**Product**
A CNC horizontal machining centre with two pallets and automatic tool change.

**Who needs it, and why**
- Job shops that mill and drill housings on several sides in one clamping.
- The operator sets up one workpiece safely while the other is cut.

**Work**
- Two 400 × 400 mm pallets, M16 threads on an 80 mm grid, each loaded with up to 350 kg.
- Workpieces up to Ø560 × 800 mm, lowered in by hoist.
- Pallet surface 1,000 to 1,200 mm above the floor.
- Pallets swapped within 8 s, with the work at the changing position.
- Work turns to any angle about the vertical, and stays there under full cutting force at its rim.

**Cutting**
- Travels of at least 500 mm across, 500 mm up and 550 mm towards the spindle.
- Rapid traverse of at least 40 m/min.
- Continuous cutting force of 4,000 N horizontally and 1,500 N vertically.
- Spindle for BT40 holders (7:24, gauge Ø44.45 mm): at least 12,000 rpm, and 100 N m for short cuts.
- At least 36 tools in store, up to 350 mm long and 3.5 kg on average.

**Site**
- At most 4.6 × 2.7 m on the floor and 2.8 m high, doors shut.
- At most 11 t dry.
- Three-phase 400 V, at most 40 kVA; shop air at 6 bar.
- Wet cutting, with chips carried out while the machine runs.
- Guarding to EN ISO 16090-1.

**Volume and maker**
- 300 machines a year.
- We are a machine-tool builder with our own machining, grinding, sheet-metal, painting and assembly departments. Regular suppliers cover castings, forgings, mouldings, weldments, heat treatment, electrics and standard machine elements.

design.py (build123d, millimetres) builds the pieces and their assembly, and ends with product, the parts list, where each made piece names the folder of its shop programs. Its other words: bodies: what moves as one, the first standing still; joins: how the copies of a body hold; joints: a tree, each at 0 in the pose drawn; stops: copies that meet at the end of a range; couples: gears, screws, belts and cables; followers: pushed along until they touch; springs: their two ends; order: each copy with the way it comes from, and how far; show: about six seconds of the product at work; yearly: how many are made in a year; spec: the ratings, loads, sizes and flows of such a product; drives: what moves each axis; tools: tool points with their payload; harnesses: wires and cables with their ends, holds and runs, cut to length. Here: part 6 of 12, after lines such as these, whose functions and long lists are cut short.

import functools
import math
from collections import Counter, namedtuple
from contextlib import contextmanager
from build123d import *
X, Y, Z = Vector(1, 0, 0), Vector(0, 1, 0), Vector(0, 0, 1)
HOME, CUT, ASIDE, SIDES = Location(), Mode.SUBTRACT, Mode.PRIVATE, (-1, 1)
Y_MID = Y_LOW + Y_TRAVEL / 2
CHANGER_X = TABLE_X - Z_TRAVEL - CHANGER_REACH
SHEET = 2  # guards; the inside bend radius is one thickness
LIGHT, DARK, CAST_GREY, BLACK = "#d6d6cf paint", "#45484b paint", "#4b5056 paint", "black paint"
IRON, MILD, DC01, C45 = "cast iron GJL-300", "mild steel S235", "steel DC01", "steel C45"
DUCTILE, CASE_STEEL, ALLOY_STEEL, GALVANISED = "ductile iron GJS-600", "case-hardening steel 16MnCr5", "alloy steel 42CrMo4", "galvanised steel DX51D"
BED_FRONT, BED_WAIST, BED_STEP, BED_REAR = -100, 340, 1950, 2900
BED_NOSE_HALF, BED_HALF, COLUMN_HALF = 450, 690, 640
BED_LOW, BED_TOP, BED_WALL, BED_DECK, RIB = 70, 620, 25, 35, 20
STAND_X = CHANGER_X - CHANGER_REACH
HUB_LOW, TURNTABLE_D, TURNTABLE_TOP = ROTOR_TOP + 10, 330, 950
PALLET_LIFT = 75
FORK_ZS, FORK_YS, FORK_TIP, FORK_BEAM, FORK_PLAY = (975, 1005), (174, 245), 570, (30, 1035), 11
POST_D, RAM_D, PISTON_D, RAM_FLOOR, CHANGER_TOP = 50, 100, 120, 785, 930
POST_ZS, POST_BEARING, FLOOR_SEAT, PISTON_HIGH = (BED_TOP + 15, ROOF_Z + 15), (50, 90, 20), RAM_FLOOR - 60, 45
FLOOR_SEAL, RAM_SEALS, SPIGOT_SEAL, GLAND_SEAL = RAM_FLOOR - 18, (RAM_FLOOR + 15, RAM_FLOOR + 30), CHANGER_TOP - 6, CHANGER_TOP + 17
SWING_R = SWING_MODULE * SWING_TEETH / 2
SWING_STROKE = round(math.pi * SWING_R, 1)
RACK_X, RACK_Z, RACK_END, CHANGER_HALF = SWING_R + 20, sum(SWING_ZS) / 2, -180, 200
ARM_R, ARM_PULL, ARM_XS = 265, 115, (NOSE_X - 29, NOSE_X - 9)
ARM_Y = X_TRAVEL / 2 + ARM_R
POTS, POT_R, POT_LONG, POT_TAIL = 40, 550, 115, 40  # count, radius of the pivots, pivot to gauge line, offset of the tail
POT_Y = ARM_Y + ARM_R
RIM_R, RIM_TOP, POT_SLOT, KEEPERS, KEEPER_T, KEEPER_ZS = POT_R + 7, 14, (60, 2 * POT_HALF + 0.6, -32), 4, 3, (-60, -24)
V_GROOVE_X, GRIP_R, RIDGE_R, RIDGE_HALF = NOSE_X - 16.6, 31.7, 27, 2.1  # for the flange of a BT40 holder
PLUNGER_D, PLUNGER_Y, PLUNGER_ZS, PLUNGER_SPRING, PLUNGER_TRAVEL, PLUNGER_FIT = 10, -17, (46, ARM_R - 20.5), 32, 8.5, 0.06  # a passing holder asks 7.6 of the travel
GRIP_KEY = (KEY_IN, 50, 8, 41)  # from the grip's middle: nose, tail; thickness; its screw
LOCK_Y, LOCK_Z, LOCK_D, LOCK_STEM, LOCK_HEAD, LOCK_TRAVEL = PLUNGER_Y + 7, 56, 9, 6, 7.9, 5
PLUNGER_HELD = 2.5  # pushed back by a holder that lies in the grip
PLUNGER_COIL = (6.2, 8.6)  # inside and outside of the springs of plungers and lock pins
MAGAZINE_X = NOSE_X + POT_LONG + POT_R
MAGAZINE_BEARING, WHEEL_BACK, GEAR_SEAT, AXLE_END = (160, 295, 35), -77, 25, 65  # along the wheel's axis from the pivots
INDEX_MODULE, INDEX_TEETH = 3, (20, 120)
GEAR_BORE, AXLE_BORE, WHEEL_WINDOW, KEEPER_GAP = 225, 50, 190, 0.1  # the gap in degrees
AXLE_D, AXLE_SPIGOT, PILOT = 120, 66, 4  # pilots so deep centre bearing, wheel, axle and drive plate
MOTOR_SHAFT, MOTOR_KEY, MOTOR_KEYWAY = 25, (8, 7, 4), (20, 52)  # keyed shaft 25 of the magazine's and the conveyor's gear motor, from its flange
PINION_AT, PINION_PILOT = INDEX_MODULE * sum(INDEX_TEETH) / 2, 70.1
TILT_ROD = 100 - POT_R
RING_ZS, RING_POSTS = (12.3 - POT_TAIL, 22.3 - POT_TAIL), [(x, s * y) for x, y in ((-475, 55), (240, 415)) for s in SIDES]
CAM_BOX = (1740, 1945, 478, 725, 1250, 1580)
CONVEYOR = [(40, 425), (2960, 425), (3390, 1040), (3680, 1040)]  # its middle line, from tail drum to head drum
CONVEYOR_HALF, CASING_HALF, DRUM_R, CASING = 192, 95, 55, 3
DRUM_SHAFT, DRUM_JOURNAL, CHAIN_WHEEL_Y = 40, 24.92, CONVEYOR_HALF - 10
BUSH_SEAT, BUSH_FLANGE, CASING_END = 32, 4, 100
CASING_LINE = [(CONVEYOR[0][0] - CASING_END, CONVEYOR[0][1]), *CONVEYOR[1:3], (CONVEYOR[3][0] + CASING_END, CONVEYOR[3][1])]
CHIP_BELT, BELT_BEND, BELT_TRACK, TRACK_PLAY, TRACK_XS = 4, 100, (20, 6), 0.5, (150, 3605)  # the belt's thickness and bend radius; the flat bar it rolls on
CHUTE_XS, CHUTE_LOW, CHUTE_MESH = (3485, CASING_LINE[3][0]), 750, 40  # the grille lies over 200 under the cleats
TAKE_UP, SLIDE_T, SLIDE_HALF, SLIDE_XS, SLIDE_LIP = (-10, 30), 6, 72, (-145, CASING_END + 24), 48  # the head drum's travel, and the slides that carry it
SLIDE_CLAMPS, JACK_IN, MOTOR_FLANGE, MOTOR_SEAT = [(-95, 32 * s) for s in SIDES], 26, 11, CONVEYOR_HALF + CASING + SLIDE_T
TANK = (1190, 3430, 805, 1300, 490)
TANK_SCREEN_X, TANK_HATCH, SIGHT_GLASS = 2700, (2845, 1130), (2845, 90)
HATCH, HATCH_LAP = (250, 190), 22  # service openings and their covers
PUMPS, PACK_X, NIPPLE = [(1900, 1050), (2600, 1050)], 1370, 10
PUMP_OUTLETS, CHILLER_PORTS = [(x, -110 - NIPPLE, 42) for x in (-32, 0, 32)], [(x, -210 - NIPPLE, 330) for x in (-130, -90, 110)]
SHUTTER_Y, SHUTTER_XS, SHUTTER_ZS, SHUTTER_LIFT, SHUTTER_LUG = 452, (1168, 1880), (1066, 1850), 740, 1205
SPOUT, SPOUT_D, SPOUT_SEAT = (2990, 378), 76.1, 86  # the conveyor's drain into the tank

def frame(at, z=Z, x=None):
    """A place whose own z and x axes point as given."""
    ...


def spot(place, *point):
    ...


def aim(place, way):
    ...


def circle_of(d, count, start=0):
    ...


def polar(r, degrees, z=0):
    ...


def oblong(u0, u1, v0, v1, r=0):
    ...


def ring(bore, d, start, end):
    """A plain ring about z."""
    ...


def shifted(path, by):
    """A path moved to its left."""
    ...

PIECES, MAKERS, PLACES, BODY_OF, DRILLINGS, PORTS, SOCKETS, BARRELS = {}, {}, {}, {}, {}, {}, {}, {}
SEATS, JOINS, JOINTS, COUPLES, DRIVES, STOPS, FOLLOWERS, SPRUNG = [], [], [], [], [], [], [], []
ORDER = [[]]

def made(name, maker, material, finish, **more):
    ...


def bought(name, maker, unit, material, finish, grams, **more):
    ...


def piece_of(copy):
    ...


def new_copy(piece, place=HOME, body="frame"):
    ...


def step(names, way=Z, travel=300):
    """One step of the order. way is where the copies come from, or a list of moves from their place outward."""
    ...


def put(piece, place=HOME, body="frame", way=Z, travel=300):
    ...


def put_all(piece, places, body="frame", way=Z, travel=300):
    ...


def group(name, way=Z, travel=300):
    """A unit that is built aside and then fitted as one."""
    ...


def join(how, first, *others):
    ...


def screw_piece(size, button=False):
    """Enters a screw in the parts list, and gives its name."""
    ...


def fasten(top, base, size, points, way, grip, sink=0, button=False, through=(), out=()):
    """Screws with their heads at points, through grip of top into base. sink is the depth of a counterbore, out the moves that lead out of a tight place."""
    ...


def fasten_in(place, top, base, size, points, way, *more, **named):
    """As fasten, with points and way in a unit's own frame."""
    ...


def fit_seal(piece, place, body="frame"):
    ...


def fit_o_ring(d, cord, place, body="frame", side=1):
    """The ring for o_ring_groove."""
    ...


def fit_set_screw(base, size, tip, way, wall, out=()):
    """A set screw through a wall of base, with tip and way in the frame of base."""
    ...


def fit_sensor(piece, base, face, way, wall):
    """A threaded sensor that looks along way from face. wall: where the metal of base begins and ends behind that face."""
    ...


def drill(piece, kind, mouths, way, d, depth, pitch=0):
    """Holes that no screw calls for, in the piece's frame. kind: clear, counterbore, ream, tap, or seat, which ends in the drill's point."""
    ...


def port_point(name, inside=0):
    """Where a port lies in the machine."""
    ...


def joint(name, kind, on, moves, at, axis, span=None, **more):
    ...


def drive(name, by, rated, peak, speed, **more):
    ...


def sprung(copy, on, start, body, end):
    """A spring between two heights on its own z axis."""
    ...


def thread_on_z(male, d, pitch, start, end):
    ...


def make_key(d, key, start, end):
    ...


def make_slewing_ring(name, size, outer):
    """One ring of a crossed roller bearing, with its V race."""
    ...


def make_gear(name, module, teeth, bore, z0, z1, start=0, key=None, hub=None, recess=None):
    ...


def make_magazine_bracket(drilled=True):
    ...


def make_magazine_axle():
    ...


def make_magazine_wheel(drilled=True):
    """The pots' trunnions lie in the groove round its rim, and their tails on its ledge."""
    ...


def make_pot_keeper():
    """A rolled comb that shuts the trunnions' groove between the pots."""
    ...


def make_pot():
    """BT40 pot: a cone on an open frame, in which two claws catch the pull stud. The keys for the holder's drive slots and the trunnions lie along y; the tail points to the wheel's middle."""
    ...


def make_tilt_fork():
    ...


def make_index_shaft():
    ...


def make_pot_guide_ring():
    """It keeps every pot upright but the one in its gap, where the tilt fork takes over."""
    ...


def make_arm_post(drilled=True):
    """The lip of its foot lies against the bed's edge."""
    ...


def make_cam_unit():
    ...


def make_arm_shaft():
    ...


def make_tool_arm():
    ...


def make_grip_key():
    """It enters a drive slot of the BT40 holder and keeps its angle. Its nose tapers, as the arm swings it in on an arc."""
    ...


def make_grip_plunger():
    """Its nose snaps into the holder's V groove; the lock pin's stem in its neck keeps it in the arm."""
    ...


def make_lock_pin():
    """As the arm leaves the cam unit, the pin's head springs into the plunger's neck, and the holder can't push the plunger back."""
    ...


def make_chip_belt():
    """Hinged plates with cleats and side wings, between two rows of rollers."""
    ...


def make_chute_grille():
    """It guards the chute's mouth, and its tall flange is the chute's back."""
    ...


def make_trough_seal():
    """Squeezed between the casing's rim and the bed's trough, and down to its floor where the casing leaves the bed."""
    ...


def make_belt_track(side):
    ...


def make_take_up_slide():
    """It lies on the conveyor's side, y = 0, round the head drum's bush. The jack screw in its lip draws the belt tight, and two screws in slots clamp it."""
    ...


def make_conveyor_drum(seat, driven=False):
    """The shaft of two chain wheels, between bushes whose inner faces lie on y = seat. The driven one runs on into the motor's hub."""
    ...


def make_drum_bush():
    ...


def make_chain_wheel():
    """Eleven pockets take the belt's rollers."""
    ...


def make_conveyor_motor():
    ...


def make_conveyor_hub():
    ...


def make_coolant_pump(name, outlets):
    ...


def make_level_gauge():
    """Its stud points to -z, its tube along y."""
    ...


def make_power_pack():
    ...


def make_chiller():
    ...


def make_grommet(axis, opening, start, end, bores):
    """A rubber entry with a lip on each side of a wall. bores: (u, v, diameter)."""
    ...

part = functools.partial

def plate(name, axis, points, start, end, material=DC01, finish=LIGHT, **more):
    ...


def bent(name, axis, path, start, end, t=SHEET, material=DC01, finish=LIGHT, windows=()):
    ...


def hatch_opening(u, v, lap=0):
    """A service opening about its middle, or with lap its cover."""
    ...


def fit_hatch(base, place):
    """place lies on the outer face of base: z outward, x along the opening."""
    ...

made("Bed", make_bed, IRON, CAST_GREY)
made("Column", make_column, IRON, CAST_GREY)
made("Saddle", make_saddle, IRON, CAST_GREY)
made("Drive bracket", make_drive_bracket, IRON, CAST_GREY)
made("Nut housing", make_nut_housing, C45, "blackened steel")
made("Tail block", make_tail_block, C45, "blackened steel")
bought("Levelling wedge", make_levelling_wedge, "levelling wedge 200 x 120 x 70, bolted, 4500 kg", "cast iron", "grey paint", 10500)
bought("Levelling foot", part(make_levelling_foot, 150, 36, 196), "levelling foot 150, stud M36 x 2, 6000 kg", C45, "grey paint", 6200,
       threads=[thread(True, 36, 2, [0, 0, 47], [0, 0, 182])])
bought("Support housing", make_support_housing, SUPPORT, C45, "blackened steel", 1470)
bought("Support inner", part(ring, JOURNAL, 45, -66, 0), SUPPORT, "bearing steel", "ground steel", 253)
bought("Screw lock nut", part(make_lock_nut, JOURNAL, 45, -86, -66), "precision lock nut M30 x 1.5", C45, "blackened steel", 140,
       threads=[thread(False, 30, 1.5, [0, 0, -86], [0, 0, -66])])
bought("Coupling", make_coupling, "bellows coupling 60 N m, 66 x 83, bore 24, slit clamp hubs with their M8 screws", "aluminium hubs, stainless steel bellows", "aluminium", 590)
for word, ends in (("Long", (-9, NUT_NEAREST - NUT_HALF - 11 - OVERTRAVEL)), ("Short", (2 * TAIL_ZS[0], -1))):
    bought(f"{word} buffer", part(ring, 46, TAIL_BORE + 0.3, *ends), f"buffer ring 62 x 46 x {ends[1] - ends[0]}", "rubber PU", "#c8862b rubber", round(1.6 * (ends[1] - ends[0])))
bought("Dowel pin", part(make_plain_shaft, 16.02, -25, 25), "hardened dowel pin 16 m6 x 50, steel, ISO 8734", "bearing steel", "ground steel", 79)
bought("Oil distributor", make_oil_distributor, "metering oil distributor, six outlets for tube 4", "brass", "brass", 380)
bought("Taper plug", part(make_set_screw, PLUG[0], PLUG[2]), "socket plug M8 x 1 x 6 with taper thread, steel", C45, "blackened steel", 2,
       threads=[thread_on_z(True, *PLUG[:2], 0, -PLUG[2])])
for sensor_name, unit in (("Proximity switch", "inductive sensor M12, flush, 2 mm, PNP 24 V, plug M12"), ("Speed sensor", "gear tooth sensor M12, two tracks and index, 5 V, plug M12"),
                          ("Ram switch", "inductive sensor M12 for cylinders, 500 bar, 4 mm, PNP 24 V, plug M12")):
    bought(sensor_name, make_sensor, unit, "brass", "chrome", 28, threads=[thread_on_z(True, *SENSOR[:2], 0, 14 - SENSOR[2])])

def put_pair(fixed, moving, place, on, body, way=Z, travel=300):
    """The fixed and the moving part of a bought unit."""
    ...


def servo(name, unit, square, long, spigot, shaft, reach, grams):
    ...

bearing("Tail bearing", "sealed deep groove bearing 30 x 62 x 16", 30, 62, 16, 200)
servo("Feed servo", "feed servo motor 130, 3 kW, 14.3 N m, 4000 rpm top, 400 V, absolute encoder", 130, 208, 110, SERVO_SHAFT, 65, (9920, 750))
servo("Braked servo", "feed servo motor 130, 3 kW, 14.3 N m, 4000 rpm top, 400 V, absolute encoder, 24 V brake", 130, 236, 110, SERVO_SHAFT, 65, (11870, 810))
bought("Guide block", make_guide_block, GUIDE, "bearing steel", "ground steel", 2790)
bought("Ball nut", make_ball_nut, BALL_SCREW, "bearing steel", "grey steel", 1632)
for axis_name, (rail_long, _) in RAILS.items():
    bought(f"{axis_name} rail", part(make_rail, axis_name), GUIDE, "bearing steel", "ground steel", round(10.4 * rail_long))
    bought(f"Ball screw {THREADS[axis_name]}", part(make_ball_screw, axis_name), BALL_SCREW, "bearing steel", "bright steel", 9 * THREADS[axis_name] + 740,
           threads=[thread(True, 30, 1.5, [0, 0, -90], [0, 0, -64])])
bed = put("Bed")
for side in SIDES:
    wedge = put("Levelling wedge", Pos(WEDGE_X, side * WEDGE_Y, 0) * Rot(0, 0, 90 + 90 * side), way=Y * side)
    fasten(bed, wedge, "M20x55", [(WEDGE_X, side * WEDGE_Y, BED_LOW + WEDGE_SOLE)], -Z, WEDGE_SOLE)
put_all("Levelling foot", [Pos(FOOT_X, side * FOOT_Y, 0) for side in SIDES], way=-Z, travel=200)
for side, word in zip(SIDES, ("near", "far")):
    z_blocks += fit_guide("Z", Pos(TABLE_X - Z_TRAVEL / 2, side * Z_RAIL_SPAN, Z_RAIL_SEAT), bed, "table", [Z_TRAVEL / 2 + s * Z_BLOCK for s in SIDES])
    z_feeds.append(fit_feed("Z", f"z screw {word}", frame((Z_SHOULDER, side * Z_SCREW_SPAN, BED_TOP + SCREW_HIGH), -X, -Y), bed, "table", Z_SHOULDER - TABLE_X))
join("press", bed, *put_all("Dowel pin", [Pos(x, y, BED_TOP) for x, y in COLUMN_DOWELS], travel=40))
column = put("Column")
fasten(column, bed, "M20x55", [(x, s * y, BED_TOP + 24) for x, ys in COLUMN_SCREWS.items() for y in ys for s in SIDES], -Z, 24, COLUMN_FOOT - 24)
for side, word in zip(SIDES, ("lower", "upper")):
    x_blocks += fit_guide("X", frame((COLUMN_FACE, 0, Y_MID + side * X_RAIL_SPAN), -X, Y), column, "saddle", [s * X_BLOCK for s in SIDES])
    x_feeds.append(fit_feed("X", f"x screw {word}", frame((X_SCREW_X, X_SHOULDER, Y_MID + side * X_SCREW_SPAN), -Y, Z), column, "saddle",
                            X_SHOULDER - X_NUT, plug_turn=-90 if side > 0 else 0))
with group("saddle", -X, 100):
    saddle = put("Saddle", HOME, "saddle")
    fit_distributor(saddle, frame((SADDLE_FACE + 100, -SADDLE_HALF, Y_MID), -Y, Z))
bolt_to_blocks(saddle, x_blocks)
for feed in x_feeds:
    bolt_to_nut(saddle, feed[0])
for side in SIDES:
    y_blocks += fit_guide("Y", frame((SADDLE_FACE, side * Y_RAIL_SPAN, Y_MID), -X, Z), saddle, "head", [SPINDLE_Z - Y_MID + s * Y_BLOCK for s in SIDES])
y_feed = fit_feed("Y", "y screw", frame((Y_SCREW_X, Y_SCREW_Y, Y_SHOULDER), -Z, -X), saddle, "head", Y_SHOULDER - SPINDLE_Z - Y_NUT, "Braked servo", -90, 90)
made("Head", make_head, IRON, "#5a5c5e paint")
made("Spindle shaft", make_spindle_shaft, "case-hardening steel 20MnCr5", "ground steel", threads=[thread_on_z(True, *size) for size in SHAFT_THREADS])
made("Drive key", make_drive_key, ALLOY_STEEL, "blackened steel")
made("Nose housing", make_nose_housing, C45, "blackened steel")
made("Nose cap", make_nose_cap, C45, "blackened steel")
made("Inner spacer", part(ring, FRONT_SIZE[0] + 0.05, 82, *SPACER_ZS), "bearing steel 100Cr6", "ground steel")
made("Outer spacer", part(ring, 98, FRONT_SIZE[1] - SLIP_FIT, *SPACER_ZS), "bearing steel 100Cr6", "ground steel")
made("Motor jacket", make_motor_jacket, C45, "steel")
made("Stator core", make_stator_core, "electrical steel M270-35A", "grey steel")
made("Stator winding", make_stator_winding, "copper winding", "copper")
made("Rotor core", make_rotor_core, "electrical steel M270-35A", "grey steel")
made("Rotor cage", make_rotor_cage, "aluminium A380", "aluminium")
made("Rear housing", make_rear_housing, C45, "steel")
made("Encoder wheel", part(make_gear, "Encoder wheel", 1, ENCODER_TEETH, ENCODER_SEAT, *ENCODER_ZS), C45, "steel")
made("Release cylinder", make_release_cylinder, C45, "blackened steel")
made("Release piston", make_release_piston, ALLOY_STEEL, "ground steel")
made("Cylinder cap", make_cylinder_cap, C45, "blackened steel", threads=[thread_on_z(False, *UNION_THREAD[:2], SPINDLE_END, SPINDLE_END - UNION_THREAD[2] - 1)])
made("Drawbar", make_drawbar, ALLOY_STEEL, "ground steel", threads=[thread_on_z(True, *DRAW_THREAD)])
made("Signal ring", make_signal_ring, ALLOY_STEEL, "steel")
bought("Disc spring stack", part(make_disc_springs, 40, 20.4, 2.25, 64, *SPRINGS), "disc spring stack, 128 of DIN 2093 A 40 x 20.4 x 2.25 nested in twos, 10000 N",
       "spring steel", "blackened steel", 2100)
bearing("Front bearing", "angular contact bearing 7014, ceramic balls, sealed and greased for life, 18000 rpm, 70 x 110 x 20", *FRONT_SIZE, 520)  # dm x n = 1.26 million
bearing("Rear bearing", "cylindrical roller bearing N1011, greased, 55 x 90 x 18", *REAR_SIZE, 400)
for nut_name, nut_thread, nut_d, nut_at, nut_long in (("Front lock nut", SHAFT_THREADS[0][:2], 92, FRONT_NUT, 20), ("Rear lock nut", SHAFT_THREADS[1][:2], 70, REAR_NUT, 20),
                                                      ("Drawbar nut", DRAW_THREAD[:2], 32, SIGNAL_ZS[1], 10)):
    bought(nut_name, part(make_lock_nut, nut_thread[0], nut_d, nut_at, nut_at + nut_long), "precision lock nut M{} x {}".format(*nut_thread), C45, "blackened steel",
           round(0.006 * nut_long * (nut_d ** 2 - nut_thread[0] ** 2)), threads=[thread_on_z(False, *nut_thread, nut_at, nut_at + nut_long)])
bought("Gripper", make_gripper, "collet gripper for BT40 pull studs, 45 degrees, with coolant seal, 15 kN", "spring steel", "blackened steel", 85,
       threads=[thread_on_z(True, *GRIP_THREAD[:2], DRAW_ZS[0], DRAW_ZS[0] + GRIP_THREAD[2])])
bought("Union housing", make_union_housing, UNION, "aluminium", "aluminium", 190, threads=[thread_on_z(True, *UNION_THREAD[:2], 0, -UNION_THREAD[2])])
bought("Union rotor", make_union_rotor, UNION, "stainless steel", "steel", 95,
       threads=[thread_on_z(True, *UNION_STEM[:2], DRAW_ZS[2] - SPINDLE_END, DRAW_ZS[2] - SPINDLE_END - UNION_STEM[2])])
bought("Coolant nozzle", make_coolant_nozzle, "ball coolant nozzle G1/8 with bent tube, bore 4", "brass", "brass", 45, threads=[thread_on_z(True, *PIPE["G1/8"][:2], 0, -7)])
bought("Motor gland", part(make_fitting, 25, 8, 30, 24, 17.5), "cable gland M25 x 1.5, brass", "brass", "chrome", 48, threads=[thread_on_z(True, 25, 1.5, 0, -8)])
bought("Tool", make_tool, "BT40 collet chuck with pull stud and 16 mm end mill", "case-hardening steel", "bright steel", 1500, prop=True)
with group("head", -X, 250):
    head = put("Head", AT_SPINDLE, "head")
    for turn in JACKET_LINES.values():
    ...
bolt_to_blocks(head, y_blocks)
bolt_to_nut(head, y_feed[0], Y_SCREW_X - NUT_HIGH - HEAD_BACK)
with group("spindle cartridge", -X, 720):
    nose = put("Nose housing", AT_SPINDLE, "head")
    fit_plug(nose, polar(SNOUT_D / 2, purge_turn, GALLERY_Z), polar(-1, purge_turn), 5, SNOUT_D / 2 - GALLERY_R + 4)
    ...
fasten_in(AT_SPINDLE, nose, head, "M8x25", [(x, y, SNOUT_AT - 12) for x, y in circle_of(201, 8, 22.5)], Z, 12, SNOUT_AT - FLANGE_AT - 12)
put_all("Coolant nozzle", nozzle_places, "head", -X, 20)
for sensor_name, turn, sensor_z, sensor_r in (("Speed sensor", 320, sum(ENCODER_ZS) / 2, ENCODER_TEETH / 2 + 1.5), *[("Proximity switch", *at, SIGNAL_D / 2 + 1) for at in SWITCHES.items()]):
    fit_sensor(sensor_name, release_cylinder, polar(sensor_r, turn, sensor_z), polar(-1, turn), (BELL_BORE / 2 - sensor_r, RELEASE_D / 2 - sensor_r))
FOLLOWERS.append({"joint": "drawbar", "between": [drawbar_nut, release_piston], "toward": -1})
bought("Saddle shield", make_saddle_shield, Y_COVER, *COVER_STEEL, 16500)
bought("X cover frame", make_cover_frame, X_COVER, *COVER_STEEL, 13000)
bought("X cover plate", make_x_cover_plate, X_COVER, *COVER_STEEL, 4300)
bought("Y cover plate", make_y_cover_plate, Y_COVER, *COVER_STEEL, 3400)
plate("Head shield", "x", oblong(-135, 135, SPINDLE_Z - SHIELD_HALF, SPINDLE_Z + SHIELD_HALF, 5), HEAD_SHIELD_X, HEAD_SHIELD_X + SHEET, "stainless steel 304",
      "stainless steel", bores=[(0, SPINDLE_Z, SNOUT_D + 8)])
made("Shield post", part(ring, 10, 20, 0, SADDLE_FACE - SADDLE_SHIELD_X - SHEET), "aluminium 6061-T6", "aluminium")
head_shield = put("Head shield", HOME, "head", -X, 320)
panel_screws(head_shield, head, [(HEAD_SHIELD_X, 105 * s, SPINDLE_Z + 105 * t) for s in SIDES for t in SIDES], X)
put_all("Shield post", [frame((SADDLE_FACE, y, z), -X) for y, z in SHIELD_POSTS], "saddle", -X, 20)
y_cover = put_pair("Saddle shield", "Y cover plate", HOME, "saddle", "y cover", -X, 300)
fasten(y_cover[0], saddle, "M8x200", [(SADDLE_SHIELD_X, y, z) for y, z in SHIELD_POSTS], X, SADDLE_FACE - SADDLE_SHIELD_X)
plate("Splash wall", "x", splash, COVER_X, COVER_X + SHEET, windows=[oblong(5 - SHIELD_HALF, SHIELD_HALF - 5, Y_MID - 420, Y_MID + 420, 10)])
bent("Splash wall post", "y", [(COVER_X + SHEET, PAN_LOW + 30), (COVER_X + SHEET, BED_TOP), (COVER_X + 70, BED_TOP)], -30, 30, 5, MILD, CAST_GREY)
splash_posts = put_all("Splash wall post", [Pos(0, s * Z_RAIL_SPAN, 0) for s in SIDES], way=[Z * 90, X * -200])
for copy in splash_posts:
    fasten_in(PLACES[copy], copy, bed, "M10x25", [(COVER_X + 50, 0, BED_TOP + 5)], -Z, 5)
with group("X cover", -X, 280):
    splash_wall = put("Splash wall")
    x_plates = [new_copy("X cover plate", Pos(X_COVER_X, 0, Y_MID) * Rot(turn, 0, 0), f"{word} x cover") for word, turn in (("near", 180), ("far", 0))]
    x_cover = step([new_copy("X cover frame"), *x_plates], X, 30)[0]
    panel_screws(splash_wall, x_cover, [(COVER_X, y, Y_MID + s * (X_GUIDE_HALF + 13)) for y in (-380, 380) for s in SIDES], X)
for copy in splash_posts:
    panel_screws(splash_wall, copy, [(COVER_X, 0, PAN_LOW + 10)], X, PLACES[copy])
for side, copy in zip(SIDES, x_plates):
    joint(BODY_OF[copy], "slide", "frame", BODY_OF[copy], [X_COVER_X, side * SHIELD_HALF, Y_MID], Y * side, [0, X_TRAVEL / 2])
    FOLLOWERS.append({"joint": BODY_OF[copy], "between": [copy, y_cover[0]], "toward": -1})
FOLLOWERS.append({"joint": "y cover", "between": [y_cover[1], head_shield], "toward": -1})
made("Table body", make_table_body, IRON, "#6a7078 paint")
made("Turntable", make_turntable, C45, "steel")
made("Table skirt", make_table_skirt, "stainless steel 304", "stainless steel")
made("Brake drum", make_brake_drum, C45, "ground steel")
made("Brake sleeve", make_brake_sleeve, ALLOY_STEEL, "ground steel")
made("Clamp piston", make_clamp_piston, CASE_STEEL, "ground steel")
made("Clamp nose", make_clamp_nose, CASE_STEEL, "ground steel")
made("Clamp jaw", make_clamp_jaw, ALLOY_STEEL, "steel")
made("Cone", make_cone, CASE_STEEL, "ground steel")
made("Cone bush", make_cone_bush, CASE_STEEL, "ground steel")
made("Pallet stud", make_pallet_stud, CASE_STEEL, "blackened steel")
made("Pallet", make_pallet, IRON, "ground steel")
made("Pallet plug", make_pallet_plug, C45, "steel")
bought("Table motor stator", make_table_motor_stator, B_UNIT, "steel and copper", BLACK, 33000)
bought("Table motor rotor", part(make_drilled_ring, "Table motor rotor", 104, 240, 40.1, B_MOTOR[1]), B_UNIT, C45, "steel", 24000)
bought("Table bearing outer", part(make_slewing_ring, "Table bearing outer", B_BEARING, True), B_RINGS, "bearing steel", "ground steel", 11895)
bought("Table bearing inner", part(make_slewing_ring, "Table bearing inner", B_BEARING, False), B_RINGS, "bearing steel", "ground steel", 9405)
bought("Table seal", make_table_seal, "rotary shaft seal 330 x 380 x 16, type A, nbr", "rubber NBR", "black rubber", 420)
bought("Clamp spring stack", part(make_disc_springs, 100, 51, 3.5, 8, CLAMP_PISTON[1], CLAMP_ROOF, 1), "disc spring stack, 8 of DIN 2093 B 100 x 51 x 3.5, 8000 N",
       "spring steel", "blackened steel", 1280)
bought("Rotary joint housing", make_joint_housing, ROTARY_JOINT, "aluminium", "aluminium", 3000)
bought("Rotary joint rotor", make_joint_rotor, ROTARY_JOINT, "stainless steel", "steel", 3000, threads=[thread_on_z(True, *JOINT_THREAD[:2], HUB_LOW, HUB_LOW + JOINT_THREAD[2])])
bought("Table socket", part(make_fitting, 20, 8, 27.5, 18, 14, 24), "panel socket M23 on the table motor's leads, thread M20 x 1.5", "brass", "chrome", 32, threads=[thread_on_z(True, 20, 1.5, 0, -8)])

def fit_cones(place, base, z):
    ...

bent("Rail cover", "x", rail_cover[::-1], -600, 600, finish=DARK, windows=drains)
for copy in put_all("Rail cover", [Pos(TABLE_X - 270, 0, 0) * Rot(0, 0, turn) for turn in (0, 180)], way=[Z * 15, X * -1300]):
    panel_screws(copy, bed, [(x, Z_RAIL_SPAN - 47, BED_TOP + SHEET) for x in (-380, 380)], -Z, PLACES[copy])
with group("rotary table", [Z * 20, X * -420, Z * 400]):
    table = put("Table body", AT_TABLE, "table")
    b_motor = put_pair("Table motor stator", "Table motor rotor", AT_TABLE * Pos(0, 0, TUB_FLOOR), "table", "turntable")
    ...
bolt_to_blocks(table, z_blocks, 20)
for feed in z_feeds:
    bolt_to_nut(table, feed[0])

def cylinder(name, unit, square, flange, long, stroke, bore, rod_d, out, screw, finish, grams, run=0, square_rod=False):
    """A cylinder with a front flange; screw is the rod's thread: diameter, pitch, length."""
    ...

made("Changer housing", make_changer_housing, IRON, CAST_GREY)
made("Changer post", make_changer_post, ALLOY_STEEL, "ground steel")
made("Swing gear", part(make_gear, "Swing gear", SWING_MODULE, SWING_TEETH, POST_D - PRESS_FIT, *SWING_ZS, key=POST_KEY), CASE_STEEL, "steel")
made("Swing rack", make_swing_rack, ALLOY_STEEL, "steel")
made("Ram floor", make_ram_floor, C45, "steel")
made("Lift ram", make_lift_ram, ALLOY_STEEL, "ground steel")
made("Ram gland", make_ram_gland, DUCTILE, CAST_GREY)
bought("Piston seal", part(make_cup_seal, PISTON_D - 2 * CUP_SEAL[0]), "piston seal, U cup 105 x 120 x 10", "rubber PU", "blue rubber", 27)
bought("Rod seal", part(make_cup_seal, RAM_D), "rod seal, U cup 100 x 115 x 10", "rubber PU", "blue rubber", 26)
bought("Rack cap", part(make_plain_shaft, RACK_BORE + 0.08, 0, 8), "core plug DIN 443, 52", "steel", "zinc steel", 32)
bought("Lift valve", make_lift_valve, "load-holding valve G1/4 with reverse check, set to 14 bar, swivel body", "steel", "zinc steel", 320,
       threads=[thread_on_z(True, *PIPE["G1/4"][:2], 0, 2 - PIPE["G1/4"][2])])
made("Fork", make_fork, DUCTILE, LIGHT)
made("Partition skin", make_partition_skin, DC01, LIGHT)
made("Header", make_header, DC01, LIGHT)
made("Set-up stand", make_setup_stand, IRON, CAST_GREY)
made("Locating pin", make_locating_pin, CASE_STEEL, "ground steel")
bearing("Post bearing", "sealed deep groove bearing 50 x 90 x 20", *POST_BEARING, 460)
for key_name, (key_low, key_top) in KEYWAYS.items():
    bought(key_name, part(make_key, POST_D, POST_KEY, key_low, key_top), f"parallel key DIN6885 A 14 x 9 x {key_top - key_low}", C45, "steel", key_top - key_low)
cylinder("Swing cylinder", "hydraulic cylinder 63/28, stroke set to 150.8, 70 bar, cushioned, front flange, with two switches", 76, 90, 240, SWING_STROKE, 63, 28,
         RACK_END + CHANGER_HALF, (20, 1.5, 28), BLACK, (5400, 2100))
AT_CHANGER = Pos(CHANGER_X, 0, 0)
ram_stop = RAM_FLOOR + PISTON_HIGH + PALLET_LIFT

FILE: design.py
with group("changer drive"):
    changer = put("Changer housing", AT_CHANGER)
    post_rings = [put_pair("Post bearing outer", "Post bearing inner", AT_CHANGER * Pos(0, 0, POST_ZS[0]), "frame", "changer post", Z, 320)]
    with group("post and gear", Z, 320):
        post = put("Changer post", AT_CHANGER, "changer post")
        join("press", post, put("Gear key", AT_CHANGER, "changer post", Y, 20))
        swing_gear = put("Swing gear", AT_CHANGER, "changer post", -Z, 100)
    post_rings.append(put_pair("Post bearing outer", "Post bearing inner", AT_CHANGER * Pos(0, 0, FLOOR_SEAT), "frame", "changer post", Z, 1400))
    with group("ram floor", Z, 1400):
        ram_floor = put("Ram floor", AT_CHANGER)
        fit_o_ring(POST_D, 4, AT_CHANGER * Pos(0, 0, FLOOR_SEAL))
        fit_o_ring(PISTON_D, 3, AT_CHANGER * Pos(0, 0, FLOOR_SEAL), side=-1)
    with group("lift ram", Z, 1400):
        ram = put("Lift ram", AT_CHANGER, "fork")
        for seal_at, turn in zip(RAM_SEALS, (0, 180)):
            fit_seal("Piston seal", AT_CHANGER * Pos(0, 0, seal_at) * Rot(turn, 0, 0), "fork")
        fit_o_ring(POST_D, 4, AT_CHANGER * Pos(0, 0, RAM_SEALS[0]), "fork")
    with group("ram gland", Z, 1400):
        gland = put("Ram gland", AT_CHANGER)
        fit_seal("Rod seal", AT_CHANGER * Pos(0, 0, GLAND_SEAL))
        fit_o_ring(PISTON_D, 3, AT_CHANGER * Pos(0, 0, SPIGOT_SEAL), side=-1)
    lift_valve = put("Lift valve", frame(port_point("pallet lift"), Y, -X), way=Y, travel=14)
    for switch_z in (RAM_FLOOR + 2, ram_stop - 2):
        fit_sensor("Ram switch", changer, (0, -PISTON_D / 2 - 0.5, switch_z), Y, (-0.5, 36))
    fasten_in(AT_CHANGER, gland, changer, "M10x40", [(x, y, CHANGER_TOP + 24) for x, y in circle_of(154, 4, 45)], -Z, 24, 11)
    at_swing = AT_CHANGER * frame((RACK_X, -CHANGER_HALF, RACK_Z), Y, X)
    with group("swing cylinder and rack", -Y, 260):
        swing_cylinder = put_pair("Swing cylinder", "Swing cylinder rod", at_swing, "frame", "swing rack")
        swing_rack = put("Swing rack", AT_CHANGER, "swing rack", Y, 40)
    fasten_in(at_swing, swing_cylinder[0], changer, "M8x25", [(36 * s, 36 * t, -10) for s in SIDES for t in SIDES], Z, 10)
    join("press", changer, put("Rack cap", AT_CHANGER * frame((RACK_X, CHANGER_HALF - 3, RACK_Z), -Y), way=Y, travel=20))
fasten_in(AT_CHANGER, changer, bed, "M12x40", [(x, s * 165, BED_TOP + 25) for x in (-95, -10) for s in SIDES], -Z, 25)
join("press", post, swing_gear, *[rings[1] for rings in post_rings])
join("press", changer, ram_floor, post_rings[0][0])
join("press", ram_floor, post_rings[1][0])
stand = put("Set-up stand", Pos(STAND_X, 0, 0))
fasten(stand, bed, "M12x40", [(STAND_X + 85 * s, 170 * t, BED_TOP + 25) for s in SIDES for t in SIDES], -Z, 25)
fit_cones(Pos(STAND_X, 0, 0), stand, TURNTABLE_TOP - FORK_PLAY)
joint("pallet swing", "hinge", "frame", "changer post", [CHANGER_X, 0, RACK_Z], Z, [0, 180], after={"pallet lift": PALLET_LIFT})
joint("pallet lift", "slide", "changer post", "fork", [CHANGER_X, 0, FORK_ZS[0]], Z, [0, PALLET_LIFT])
joint("swing rack", "slide", "frame", "swing rack", at_swing.position, Y, [0, SWING_STROKE])
COUPLES.append({"follows": "swing rack", "drive": "pallet swing", "ratio": math.radians(SWING_R), "between": [swing_rack, swing_gear]})
# With 15 L/min: the swing cylinder's rod side at 50 bar on the gear's radius, and the ram's piston at 20 bar.
drive("pallet swing", swing_cylinder, 600, 600, 90)
drive("pallet lift", [changer, ram], 18500, 18500, 26, **{"with": "pallet swing"})  # the ram doesn't drive the swing, it only turns in its bore with it

# ======== Magazine and tool arm

made("Magazine bracket", make_magazine_bracket, IRON, CAST_GREY)
made("Magazine wheel", make_magazine_wheel, "aluminium A356", "aluminium")
made("Magazine axle", make_magazine_axle, C45, "blackened steel")
made("Index gear", part(make_gear, "Index gear", INDEX_MODULE, INDEX_TEETH[1], GEAR_BORE, GEAR_SEAT, GEAR_SEAT + 25, recess=(284, 3)), C45, "steel")
made("Index pinion", part(make_gear, "Index pinion", INDEX_MODULE, INDEX_TEETH[0], MOTOR_SHAFT + 0.02, GEAR_SEAT, GEAR_SEAT + 26, 180 / INDEX_TEETH[0], MOTOR_KEY, (46, 12)), C45, "steel")
made("Pot", make_pot, "PA6-GF30", "black plastic")
made("Tilt fork", make_tilt_fork, C45, "blackened steel")
made("Arm post", make_arm_post, IRON, CAST_GREY)
made("Tool arm", make_tool_arm, ALLOY_STEEL, "blackened steel")
made("Grip key", make_grip_key, ALLOY_STEEL, "blackened steel")
made("Grip plunger", make_grip_plunger, CASE_STEEL, "ground steel")
made("Lock pin", make_lock_pin, ALLOY_STEEL, "steel")
made("Plunger spring", part(ring, *PLUNGER_COIL, 0, PLUNGER_SPRING), "spring steel", "steel")
made("Pot keeper", make_pot_keeper, MILD, "zinc steel")
made("Pot guide ring", make_pot_guide_ring, MILD, "zinc steel")
made("Guide ring post", part(ring, 10, 20, RING_ZS[1], AXLE_END), "aluminium 6061-T6", "aluminium")
spider = [(-495, -75, 15), (-10, -75, 60), (228, -446, 15), (273, -420, 15), (115, -55, 20), (PINION_AT + 55, -55, 10)]
plate("Magazine drive plate", "z", spider + [(x, -y, r) for x, y, r in reversed(spider)],
      AXLE_END, AXLE_END + 15, MILD, CAST_GREY, bores=[(0, 0, AXLE_SPIGOT), (PINION_AT, 0, PINION_PILOT), (TILT_ROD, 0, 24)])
WHEEL_RINGS, CAM_UNIT = "crossed roller bearing 160 x 295 x 35, static 173 kN", "tool changer cam actuator size 40, 180 degrees, pull 115, with worm and 0.75 kW 400 V brake motor"
bought("Wheel bearing outer", part(make_slewing_ring, "Wheel bearing outer", MAGAZINE_BEARING, True), WHEEL_RINGS, "bearing steel", "ground steel", 6546)
bought("Wheel bearing inner", part(make_slewing_ring, "Wheel bearing inner", MAGAZINE_BEARING, False), WHEEL_RINGS, "bearing steel", "ground steel", 4854)
bought("Cam unit", make_cam_unit, CAM_UNIT, "cast iron and steel", CAST_GREY, 74000)
bought("Spline sleeve", part(ring, 45.1, 70, CAM_BOX[0] - 30, CAM_BOX[1] - 10.1), CAM_UNIT, C45, "ground steel", 3900)
bought("Arm shaft", make_arm_shaft, CAM_UNIT, C45, "ground steel", 3400)
servo("Index motor", "servo gear motor 80, 0.75 kW, 40:1, 88 N m, 75 rpm, 400 V, 24 V brake", 90, 250, 70, MOTOR_SHAFT, 55, (5600, 880))

MAKERS["Index motor shaft"] = make_index_shaft
bought("Motor key", part(make_key, MOTOR_SHAFT, MOTOR_KEY, *MOTOR_KEYWAY), "parallel key DIN6885 A 8 x 7 x 32", C45, "steel", 13)
cylinder("Tilt cylinder", "air cylinder 40 x 80, 6 bar, non-rotating square rod, front flange, with two switches", 50, 64, 150, 2 * POT_TAIL, 40, 16, AXLE_END + POT_TAIL - 4, (12, 1.25, 24), "aluminium",
         (750, 440), 2 * POT_TAIL, square_rod=True)
AT_WHEEL = frame((MAGAZINE_X, POT_Y, Y_MID), Y, X)

with group("magazine", Y, 300):
    wheel_seat = WHEEL_BACK - MAGAZINE_BEARING[2]
    wheel_bracket = put("Magazine bracket", AT_WHEEL)
    wheel_rings = put_pair("Wheel bearing outer", "Wheel bearing inner", AT_WHEEL * Pos(0, 0, wheel_seat), "frame", "magazine", Y, 60)
    fasten_in(AT_WHEEL, wheel_rings[0], wheel_bracket, "M10x40", [(x, y, wheel_seat + 24) for x, y in circle_of(270, 6)], -Z, 24, 11)
    axle = put("Magazine axle", AT_WHEEL, way=Y, travel=60)
    fasten_in(AT_WHEEL, wheel_bracket, axle, "M12x60", [(x, y, wheel_seat - 44) for x, y in circle_of(90, 4, 45)], Z, 44 - 2 * PILOT, 14)
fasten_in(AT_WHEEL, wheel_bracket, column, "M12x60", [(x, 135 * s, COLUMN_HALF - POT_Y + 40) for x in (130, 425) for s in SIDES], -Z, 40, 18 + PILOT)
wheel = put("Magazine wheel", AT_WHEEL, "magazine", Y, 160)
fasten_in(AT_WHEEL, wheel, wheel_rings[1], "M10x40", [(x, y, WHEEL_BACK + 24) for x, y in circle_of(184, 6)], -Z, 24, GEAR_SEAT + 8 - WHEEL_BACK - 24)
index_gear = put("Index gear", AT_WHEEL, "magazine", Y, 60)
fasten_in(AT_WHEEL, index_gear, wheel, "M10x40", [(x, y, GEAR_SEAT + 22) for x, y in circle_of(262, 4, 45)], -Z, 22)
pot_places = [AT_WHEEL * Rot(0, 0, 360 * k / POTS) * Pos(-POT_R, 0, 0) for k in range(POTS)]
pots = []
for at_pot in pot_places:  # each goes in tilted, and is swung upright
    pots.append(put("Pot", at_pot, "magazine" if pots else "pot", aim(at_pot, -X), 70))
    ORDER[-1][-1]["turn"] = {"at": at_pot.position, "axis": aim(at_pot, -Y), "angle": 90}
for turn in range(0, 360, 360 // KEEPERS):
    at_keeper = AT_WHEEL * Rot(0, 0, turn)
    keeper = put("Pot keeper", at_keeper, "magazine", [Y * -29, aim(at_keeper, polar(30, 180 / KEEPERS))])
    for tooth in (1.5, 8.5):
        outward = polar(1, tooth * 360 / POTS)
        fasten_in(at_keeper, keeper, wheel, "M6x16", [outward * (RIM_R + KEEPER_T) + Z * (KEEPER_ZS[1] + 4)], -outward, KEEPER_T)
for pot in pots[2::20]:
    join("snap", pot, put("Tool", PLACES[pot] * Pos(0, 0, POT_LONG) * Rot(180, 0, 90), BODY_OF[pot], Y, 120))
with group("magazine drive", Y, 150):
    drive_plate = put("Magazine drive plate", AT_WHEEL)
    put_all("Guide ring post", [AT_WHEEL * Pos(x, y, 0) for x, y in RING_POSTS], way=-Y, travel=20)
    fasten_in(AT_WHEEL, drive_plate, put("Pot guide ring", AT_WHEEL, way=-Y, travel=20), "M8x110", [(x, y, AXLE_END + 15) for x, y in RING_POSTS], -Z, AXLE_END + 15 - RING_ZS[1])
    at_index, at_tilt = (AT_WHEEL * Pos(x, 0, AXLE_END + 15) * Rot(180, 0, 0) for x in (PINION_AT, TILT_ROD))
    index_motor = put_pair("Index motor case", "Index motor shaft", at_index, "frame", "index pinion", Y, 80)
    fasten_in(at_index, index_motor[0], drive_plate, "M6x20", [(x, y, -8) for x, y in circle_of(102, 4, 45)], Z, 8)
    join("press", index_motor[1], put("Motor key", at_index, "index pinion", aim(at_index, Y), 10))
    pinion = put("Index pinion", AT_WHEEL * Pos(PINION_AT, 0, 0) * Rot(0, 0, 180), "index pinion", -Y, 45)
    fit_set_screw(pinion, "M8x10", (MOTOR_SHAFT / 2, 0, GEAR_SEAT + 32), -X, 10.5)
    drill("Index gear", "clear", [(-155, 0, GEAR_SEAT + 25)], -Z, 14, 25)  # the home mark
    fit_sensor("Proximity switch", drive_plate, (-155, 0, GEAR_SEAT + 26), -Z, (AXLE_END - GEAR_SEAT - 26, AXLE_END - GEAR_SEAT - 11))
fasten_in(AT_WHEEL, drive_plate, axle, "M12x40", [(x, y, AXLE_END + 15) for x, y in circle_of(90, 4, 45)], -Z, 15)
drill("Tilt fork", "tap", [(TILT_ROD, 0, 19 - POT_TAIL)], -Z, 12, 27, 1.25)
tilt_fork = put("Tilt fork", AT_WHEEL, "tilt fork", [X * 70, Y * 60, Z * 150])
tilt_cylinder = put_pair("Tilt cylinder", "Tilt cylinder rod", at_tilt, "frame", "tilt fork", Y, 150)
fasten_in(at_tilt, tilt_cylinder[0], drive_plate, "M6x20", [(25 * s, 25 * s, -10) for s in SIDES], Z, 10)
fit_set_screw(tilt_fork, "M8x10", (TILT_ROD + 6, 0, 8 - POT_TAIL), -X, 8, [X * 50, Y * 60, Z * 150])
joint("magazine", "hinge", "frame", "magazine", spot(AT_WHEEL, 0, 0, WHEEL_BACK - 17), Y)
joint("index pinion", "hinge", "frame", "index pinion", at_index.position, Y)
joint("tilt fork", "slide", "frame", "tilt fork", at_tilt.position, Y, [0, 2 * POT_TAIL])
joint("pot", "hinge", "magazine", "pot", pot_places[0].position, Z, [0, 90])
COUPLES.append({"follows": "index pinion", "drive": "magazine", "ratio": -INDEX_TEETH[1] / INDEX_TEETH[0], "between": [pinion, index_gear]})
FOLLOWERS.append({"joint": "pot", "between": [pots[0], tilt_fork], "pushed": True})
drive("magazine", index_motor, 520, 1030, 60, brake=True)  # twenty tools of 4 kg on one side ask 275 N m
drive("tilt fork", tilt_cylinder, 630, 630, 200)

AT_ARM = Pos(0, ARM_Y, Y_MID)
with group("cam unit and post", [Z * 5, X * -200]):
    arm_post = put("Arm post")
    cam_unit, sleeve, arm_shaft = step([new_copy("Cam unit"), new_copy("Spline sleeve", frame(AT_ARM.position, X), "spline sleeve"), new_copy("Arm shaft", AT_ARM, "tool arm")])
    fasten(arm_post, cam_unit, "M12x40", [(x, y, CAM_BOX[4] - 25) for x, y in ((1765, 585), (1920, 585), (1920, 690), (1875, 690))], Z, 25)
fasten(arm_post, bed, "M12x40", [(x, y, BED_TOP + 25) for x in (CAM_BOX[0] - 32, CAM_BOX[0] + 127) for y in (638, 670)], -Z, 25)
plungers, lock_pins, arm_thick = [], [], ARM_XS[1] - ARM_XS[0]
drill("Lock pin", "tap", [(0, 0, arm_thick + PLUNGER_SPRING)], -Z, 4, 12)
with group("tool arm", -X, 60):
    tool_arm = put("Tool arm", AT_ARM, "tool arm")
    for side, word in zip(SIDES, ("lower", "upper")):
        at_plunger, floor = AT_ARM * Rot(90 - 90 * side, 0, 0) * Pos(V_GROOVE_X, PLUNGER_Y, 0), PLUNGER_ZS[0] - PLUNGER_SPRING
        drill("Tool arm", "ream", [(V_GROOVE_X, side * PLUNGER_Y, side * (ARM_R - 33))], Z * -side, PLUNGER_D, ARM_R - 33 - floor)
        sprung(put("Plunger spring", at_plunger * Pos(0, 0, floor), "tool arm", Z * side, 310), "tool arm", 0, f"{word} plunger", PLUNGER_SPRING)
        plungers.append(put("Grip plunger", at_plunger, f"{word} plunger", Z * side, 280))
        at_key = AT_ARM * Rot(90 - 90 * side, 0, 0) * frame((ARM_XS[1], 0, ARM_R), X, -Z)
        fasten_in(at_key, tool_arm, put("Grip key", at_key, "tool arm", X, 20), "M6x20", [(0, GRIP_KEY[3], -arm_thick)], Z, arm_thick - GRIP_KEY[2])
        mouth = Vector(ARM_XS[0], side * LOCK_Y, side * LOCK_Z)
        drill("Tool arm", "counterbore", [mouth], X, LOCK_D, LOCK_HEAD + LOCK_TRAVEL)
        drill("Tool arm", "ream", [mouth], X, LOCK_STEM, arm_thick)
        at_lock, body = AT_ARM * frame(mouth, X), f"{word} lock pin"
        lock_pins.append(put("Lock pin", at_lock, body, -X, 60))
        sprung(put("Plunger spring", at_lock * Pos(0, 0, arm_thick), "tool arm", X, 40), "tool arm", 0, body, PLUNGER_SPRING)
        button = put(screw_piece("M4x10", True), at_lock * Pos(0, 0, arm_thick + PLUNGER_SPRING), body, X, 12)
        join("glue", lock_pins[-1], button)  # thread locker
fasten_in(AT_ARM, tool_arm, arm_shaft, "M8x25", [(ARM_XS[0] + 9, y, z) for y, z in circle_of(60, 4)], X, 11, 9)
joint("arm turn", "hinge", "frame", "spline sleeve", [CAM_BOX[0], ARM_Y, Y_MID], X, [0, 270], after={"shutter": SHUTTER_LIFT})
joint("arm pull", "slide", "spline sleeve", "tool arm", [CAM_BOX[0], ARM_Y, Y_MID], -X, [0, ARM_PULL])
for copy, pin in zip(plungers, lock_pins):
    joint(BODY_OF[copy], "slide", "tool arm", BODY_OF[copy], spot(PLACES[copy], 0, 0, PLUNGER_ZS[0]), aim(PLACES[copy], -Z), [0, PLUNGER_TRAVEL])
    # The pin springs in once the arm has left the cam unit's face and a holder keeps the plunger back.
    joint(BODY_OF[pin], "slide", "tool arm", BODY_OF[pin], PLACES[pin].position, X, [0, LOCK_TRAVEL], after={"arm pull": ARM_PULL, BODY_OF[copy]: PLUNGER_HELD})
# One motor works both: the compound cam's rim turns the sleeve, and its face groove slides the shaft.
drive("arm turn", [cam_unit, sleeve], 100, 200, 450, brake=True)
drive("arm pull", [cam_unit, arm_shaft], 1000, 2000, 800, brake=True, **{"with": "arm turn"})

# ======== Conveyor, tank and fluid units

(tail_x, tail_z), (head_x, head_drum_z) = CONVEYOR[::3]
bush_slot = oblong(head_x + TAKE_UP[0] - 20.5, head_x + TAKE_UP[1] + 20.5, head_drum_z - 20.5, head_drum_z + 20.5, 20.5)  # it guides the bush's flange
underside, topside = shifted(CASING_LINE, -CASING_HALF), shifted(CASING_LINE, CASING_HALF)
chute = [(CHUTE_XS[0], underside[3][1]), *[(x, CHUTE_LOW) for x in CHUTE_XS]]
for word, drain in (("Near", []), ("Far", [(*SPOUT, SPOUT_D - 2 * SHEET)])):
    plate(f"{word} conveyor side", "y", underside[:3] + chute + topside[::-1], -CASING / 2, CASING / 2, MILD, CAST_GREY,
          windows=[bush_slot], bores=drain)
    drill(f"{word} conveyor side", "ream", [(tail_x, -CASING / 2, tail_z)], Y, BUSH_SEAT, CASING)
made("Belt track", part(make_belt_track, -1), MILD, CAST_GREY)
made("Belt hold-down", part(make_belt_track, 1), MILD, CAST_GREY)
made("Take-up slide", make_take_up_slide, MILD, CAST_GREY)
drill("Take-up slide", "ream", [(0, 0, 0)], Y, BUSH_SEAT, SLIDE_T)
drill("Take-up slide", "tap", [(SLIDE_XS[1], -JACK_IN, 0)], -X, 8, SLIDE_T)
bought("Drum bush", make_drum_bush, "flanged bush 25 x 32 x 10, oil-filled", "sintered bronze", "bronze", 32)
bent("Conveyor pan", "y", [topside[0], *underside[:3], (CHUTE_XS[0] + 10, underside[3][1])], -CONVEYOR_HALF, CONVEYOR_HALF, CASING, MILD, CAST_GREY)
slope_foot, slope_brow = (Vector(x, 0, z) for x, z in topside[1:3])
uphill = (slope_brow - slope_foot).normalized()
at_inspection = Plane(slope_foot + uphill * 430, x_dir=Y, z_dir=uphill.cross(Y))
bent("Conveyor hood", "y", [chute[2], *topside[:0:-1], (BED_REAR - 80, topside[1][1])], -CONVEYOR_HALF, CONVEYOR_HALF, CASING, MILD, CAST_GREY, [(at_inspection, hatch_opening(0, 0))])
plate("Hatch cover", "z", hatch_opening(0, 0, HATCH_LAP), 0, SHEET)
bent("Conveyor lug", "z", [(45, 0), (0, 0), (0, 60)][::-1], -30, 30, 5, MILD, CAST_GREY)
made("Chute grille", make_chute_grille, DC01, CAST_GREY)
bought("Trough seal", make_trough_seal, "sponge rubber strip 7 x 20, self-adhesive, 6700 long", "foam rubber NBR", "black rubber", 200)
made("Head drum", part(make_conveyor_drum, CONVEYOR_HALF + CASING - BUSH_FLANGE, driven=True), MILD, "steel")
made("Tail drum", part(make_conveyor_drum, CONVEYOR_HALF + CASING - 6), MILD, "steel")
made("Chain wheel", make_chain_wheel, MILD, "steel")
CONVEYOR_MOTOR = "worm gear motor 0.2 kW 400 V, 8 rpm, 120 N m, hollow shaft 25, with torque limiter"
bought("Chip belt", make_chip_belt, "hinged steel belt 380 wide, pitch 31.75, 8300 long, with rollers, side wings and cleats", "steel", "blackened steel", 85000)
bought("Conveyor motor", make_conveyor_motor, CONVEYOR_MOTOR, "aluminium and steel", CAST_GREY, 11000)
bought("Conveyor motor hub", make_conveyor_hub, CONVEYOR_MOTOR, C45, "steel", 1130)
at_tail, at_head = (Pos(x, 0, z) for x, z in CONVEYOR[::3])
return_foot, carrying_foot = (shifted(CONVEYOR, s * (DRUM_R + CHIP_BELT / 2))[1] for s in SIDES)
to_carrying_run = Pos(carrying_foot[0] - return_foot[0], 0, carrying_foot[1] - return_foot[1])


def fit_conveyor_side(word, side, travel):
    with group(f"{word} conveyor side", Y * side, travel):
        copy = put(f"{word.title()} conveyor side", Pos(0, side * (CONVEYOR_HALF + CASING / 2), 0))
        join("press", copy, put("Drum bush", at_tail * frame(Y * side * (CONVEYOR_HALF + CASING), Y * -side), way=Y * side, travel=15))  # it draws out from outside
        on_side = Pos(0, side * (CONVEYOR_HALF - BELT_TRACK[0] / 2), 0)
        for bar, run in (("Belt track", HOME), ("Belt track", to_carrying_run), ("Belt hold-down", to_carrying_run)):
            join("weld", copy, put(bar, on_side * run, way=Y * -side, travel=15))
    return copy

def fit_take_up(conveyor_side, side):
    place = at_head * Rot(90 - 90 * side, 0, 0) * Pos(0, CONVEYOR_HALF + CASING, 0)
    with group(f"take-up on {piece_of(conveyor_side).lower()}", Y * side, 90):
        slide = put("Take-up slide", place)
        join("press", slide, put("Drum bush", place * frame((0, 0, 0), Y), way=Y * -side, travel=15))
    fasten_in(place, slide, conveyor_side, "M6x16", [(x, SLIDE_T, z) for x, z in SLIDE_CLAMPS], -Y, SLIDE_T)
    put(screw_piece("M8x60"), place * frame((CASING_END + 60, -JACK_IN, 0), X), way=X, travel=30)  # its tip bears on the hood's end
    return slide


with group("conveyor", X, 3000):
    conveyor_pan = put("Conveyor pan")
    conveyor_sides = [fit_conveyor_side("near", -1, 20)]
    drums, chain_wheels = [], []
    for drum_name, at_drum, body in (("Tail drum", at_tail, "conveyor tail"), ("Head drum", at_head, "conveyor")):
        with group(drum_name.lower(), Y, 420):
            drums.append(put(drum_name, at_drum, body))
            chain_wheels += [put("Chain wheel", at_drum * frame(Y * s * CHAIN_WHEEL_Y, Y, X), body, Y * s, 110) for s in SIDES]
        join("weld", drums[-1], *chain_wheels[-2:])
    chip_belt = put("Chip belt", way=Y, travel=420)
    conveyor_sides.append(fit_conveyor_side("far", 1, 120))
    conveyor_hood = put("Conveyor hood", travel=420)
    conveyor_lugs = [put("Conveyor lug", Pos(BED_REAR, s * (CONVEYOR_HALF + CASING), CONVEYOR[0][1]) * Rot(90 - 90 * s, 0, 0), way=Y * s, travel=20) for s in SIDES]
    fit_hatch(conveyor_hood, at_inspection.location)
    join("glue", put("Trough seal", way=-X, travel=20), *conveyor_sides)
    take_ups = [fit_take_up(copy, side) for copy, side in zip(conveyor_sides, SIDES)]
join("weld", conveyor_pan, *conveyor_sides)
join("weld", conveyor_hood, *conveyor_sides)
for lug, copy in zip(conveyor_lugs, conveyor_sides):
    join("weld", copy, lug)
    fasten_in(PLACES[lug], lug, bed, "M10x25", [(5, 40, 0)], -X, 5)
made("Drain spout", part(ring, SPOUT_D - 2 * SHEET, SPOUT_D, CONVEYOR_HALF + CASING, TANK[2] + 40), MILD, CAST_GREY)
join("weld", conveyor_sides[1], put("Drain spout", frame((SPOUT[0], 0, SPOUT[1]), Y), way=Y, travel=20))
joint("conveyor", "hinge", "frame", "conveyor", at_head.position, Y)
joint("conveyor tail", "hinge", "frame", "conveyor tail", at_tail.position, Y)
COUPLES.append({"follows": "conveyor tail", "drive": "conveyor", "between": chain_wheels[::2], "belt": chip_belt})

tank_x0, tank_x1, tank_y0, tank_y1, tank_top = TANK
tank_section = [(tank_y0 + 30, tank_top), (tank_y0, tank_top), (tank_y0, 0), (tank_y1, 0), (tank_y1, 60)]
spout_seat = [at + s * SPOUT_SEAT / 2 for at in SPOUT for s in SIDES]
bent("Coolant tank", "x", tank_section, tank_x0, tank_x1, CASING, MILD, CAST_GREY, [("y", oblong(*spout_seat, SPOUT_SEAT / 2), tank_y0)])
bought("Spout seal", part(make_grommet, "y", spout_seat, tank_y0, tank_y0 + CASING, [(*SPOUT, SPOUT_D)]), "pipe-to-tank seal 76 x 86", "rubber NBR", "black rubber", 23)
bent("Tank wall", "x", [tank_section[-1], (tank_y1, tank_top), (tank_y1 - 30, tank_top)], tank_x0, tank_x1, CASING, MILD, CAST_GREY)
plate("Tank end", "x", oblong(tank_y0, tank_y1, 0, tank_top, 2 * CASING), -CASING / 2, CASING / 2, MILD, CAST_GREY)
plate("Tank lid", "z", oblong(*TANK[:4], 5), tank_top, tank_top + 6, MILD, CAST_GREY, windows=[[(x, y, r) for y, x, r in hatch_opening(*TANK_HATCH[::-1])]],
      bores=[(*at, 140) for at in PUMPS])
# The spout empties behind the screen. Chips settle at its closed foot, under the hatch; its slots are finer than the nozzles.
screen_slots = [oblong(y, y + 2, z, z + 110) for y in range(tank_y0 + 36, tank_y1 - 30, 10) for z in (120, 240)]
plate("Tank screen", "x", oblong(tank_y0 + CASING, tank_y1 - CASING, CASING, tank_top - 10, CASING), TANK_SCREEN_X, TANK_SCREEN_X + SHEET, MILD, CAST_GREY, windows=screen_slots)
bought("Level gauge", make_level_gauge, "coolant level gauge 300 with sight tube and drain cock, G1/2", "brass and PC", "brass", 380, threads=[thread_on_z(True, 20.96, 1.814, 0, -10)])
drill("Tank wall", "tap", [(SIGHT_GLASS[0], tank_y1, SIGHT_GLASS[1])], -Y, 20.96, CASING, 1.814)
for pump_name, duty, outlets in (("Flood pump", "200 L/min, 2 bar", PUMP_OUTLETS), ("Spindle pump", "with filter, 15 L/min, 15 bar", PUMP_OUTLETS[1:2])):
    bought(pump_name, part(make_coolant_pump, pump_name, outlets), f"immersion pump {duty}, 400 deep, 750 W, 400 V", "cast iron", "#3b5f7d paint", 17000)
bought("Hydraulic power pack", make_power_pack, "hydraulic power pack 50 bar, 15 L/min, 1.5 kW 400 V, 20 L, with five 24 V valves, pilot checks and pressure switches on the clamps, the lifting line reduced to 20 bar", "steel", BLACK, 55000)
bought("Spindle chiller", make_chiller, "oil chiller 2 kW, 400 V, with pump", "steel", LIGHT, 52000)
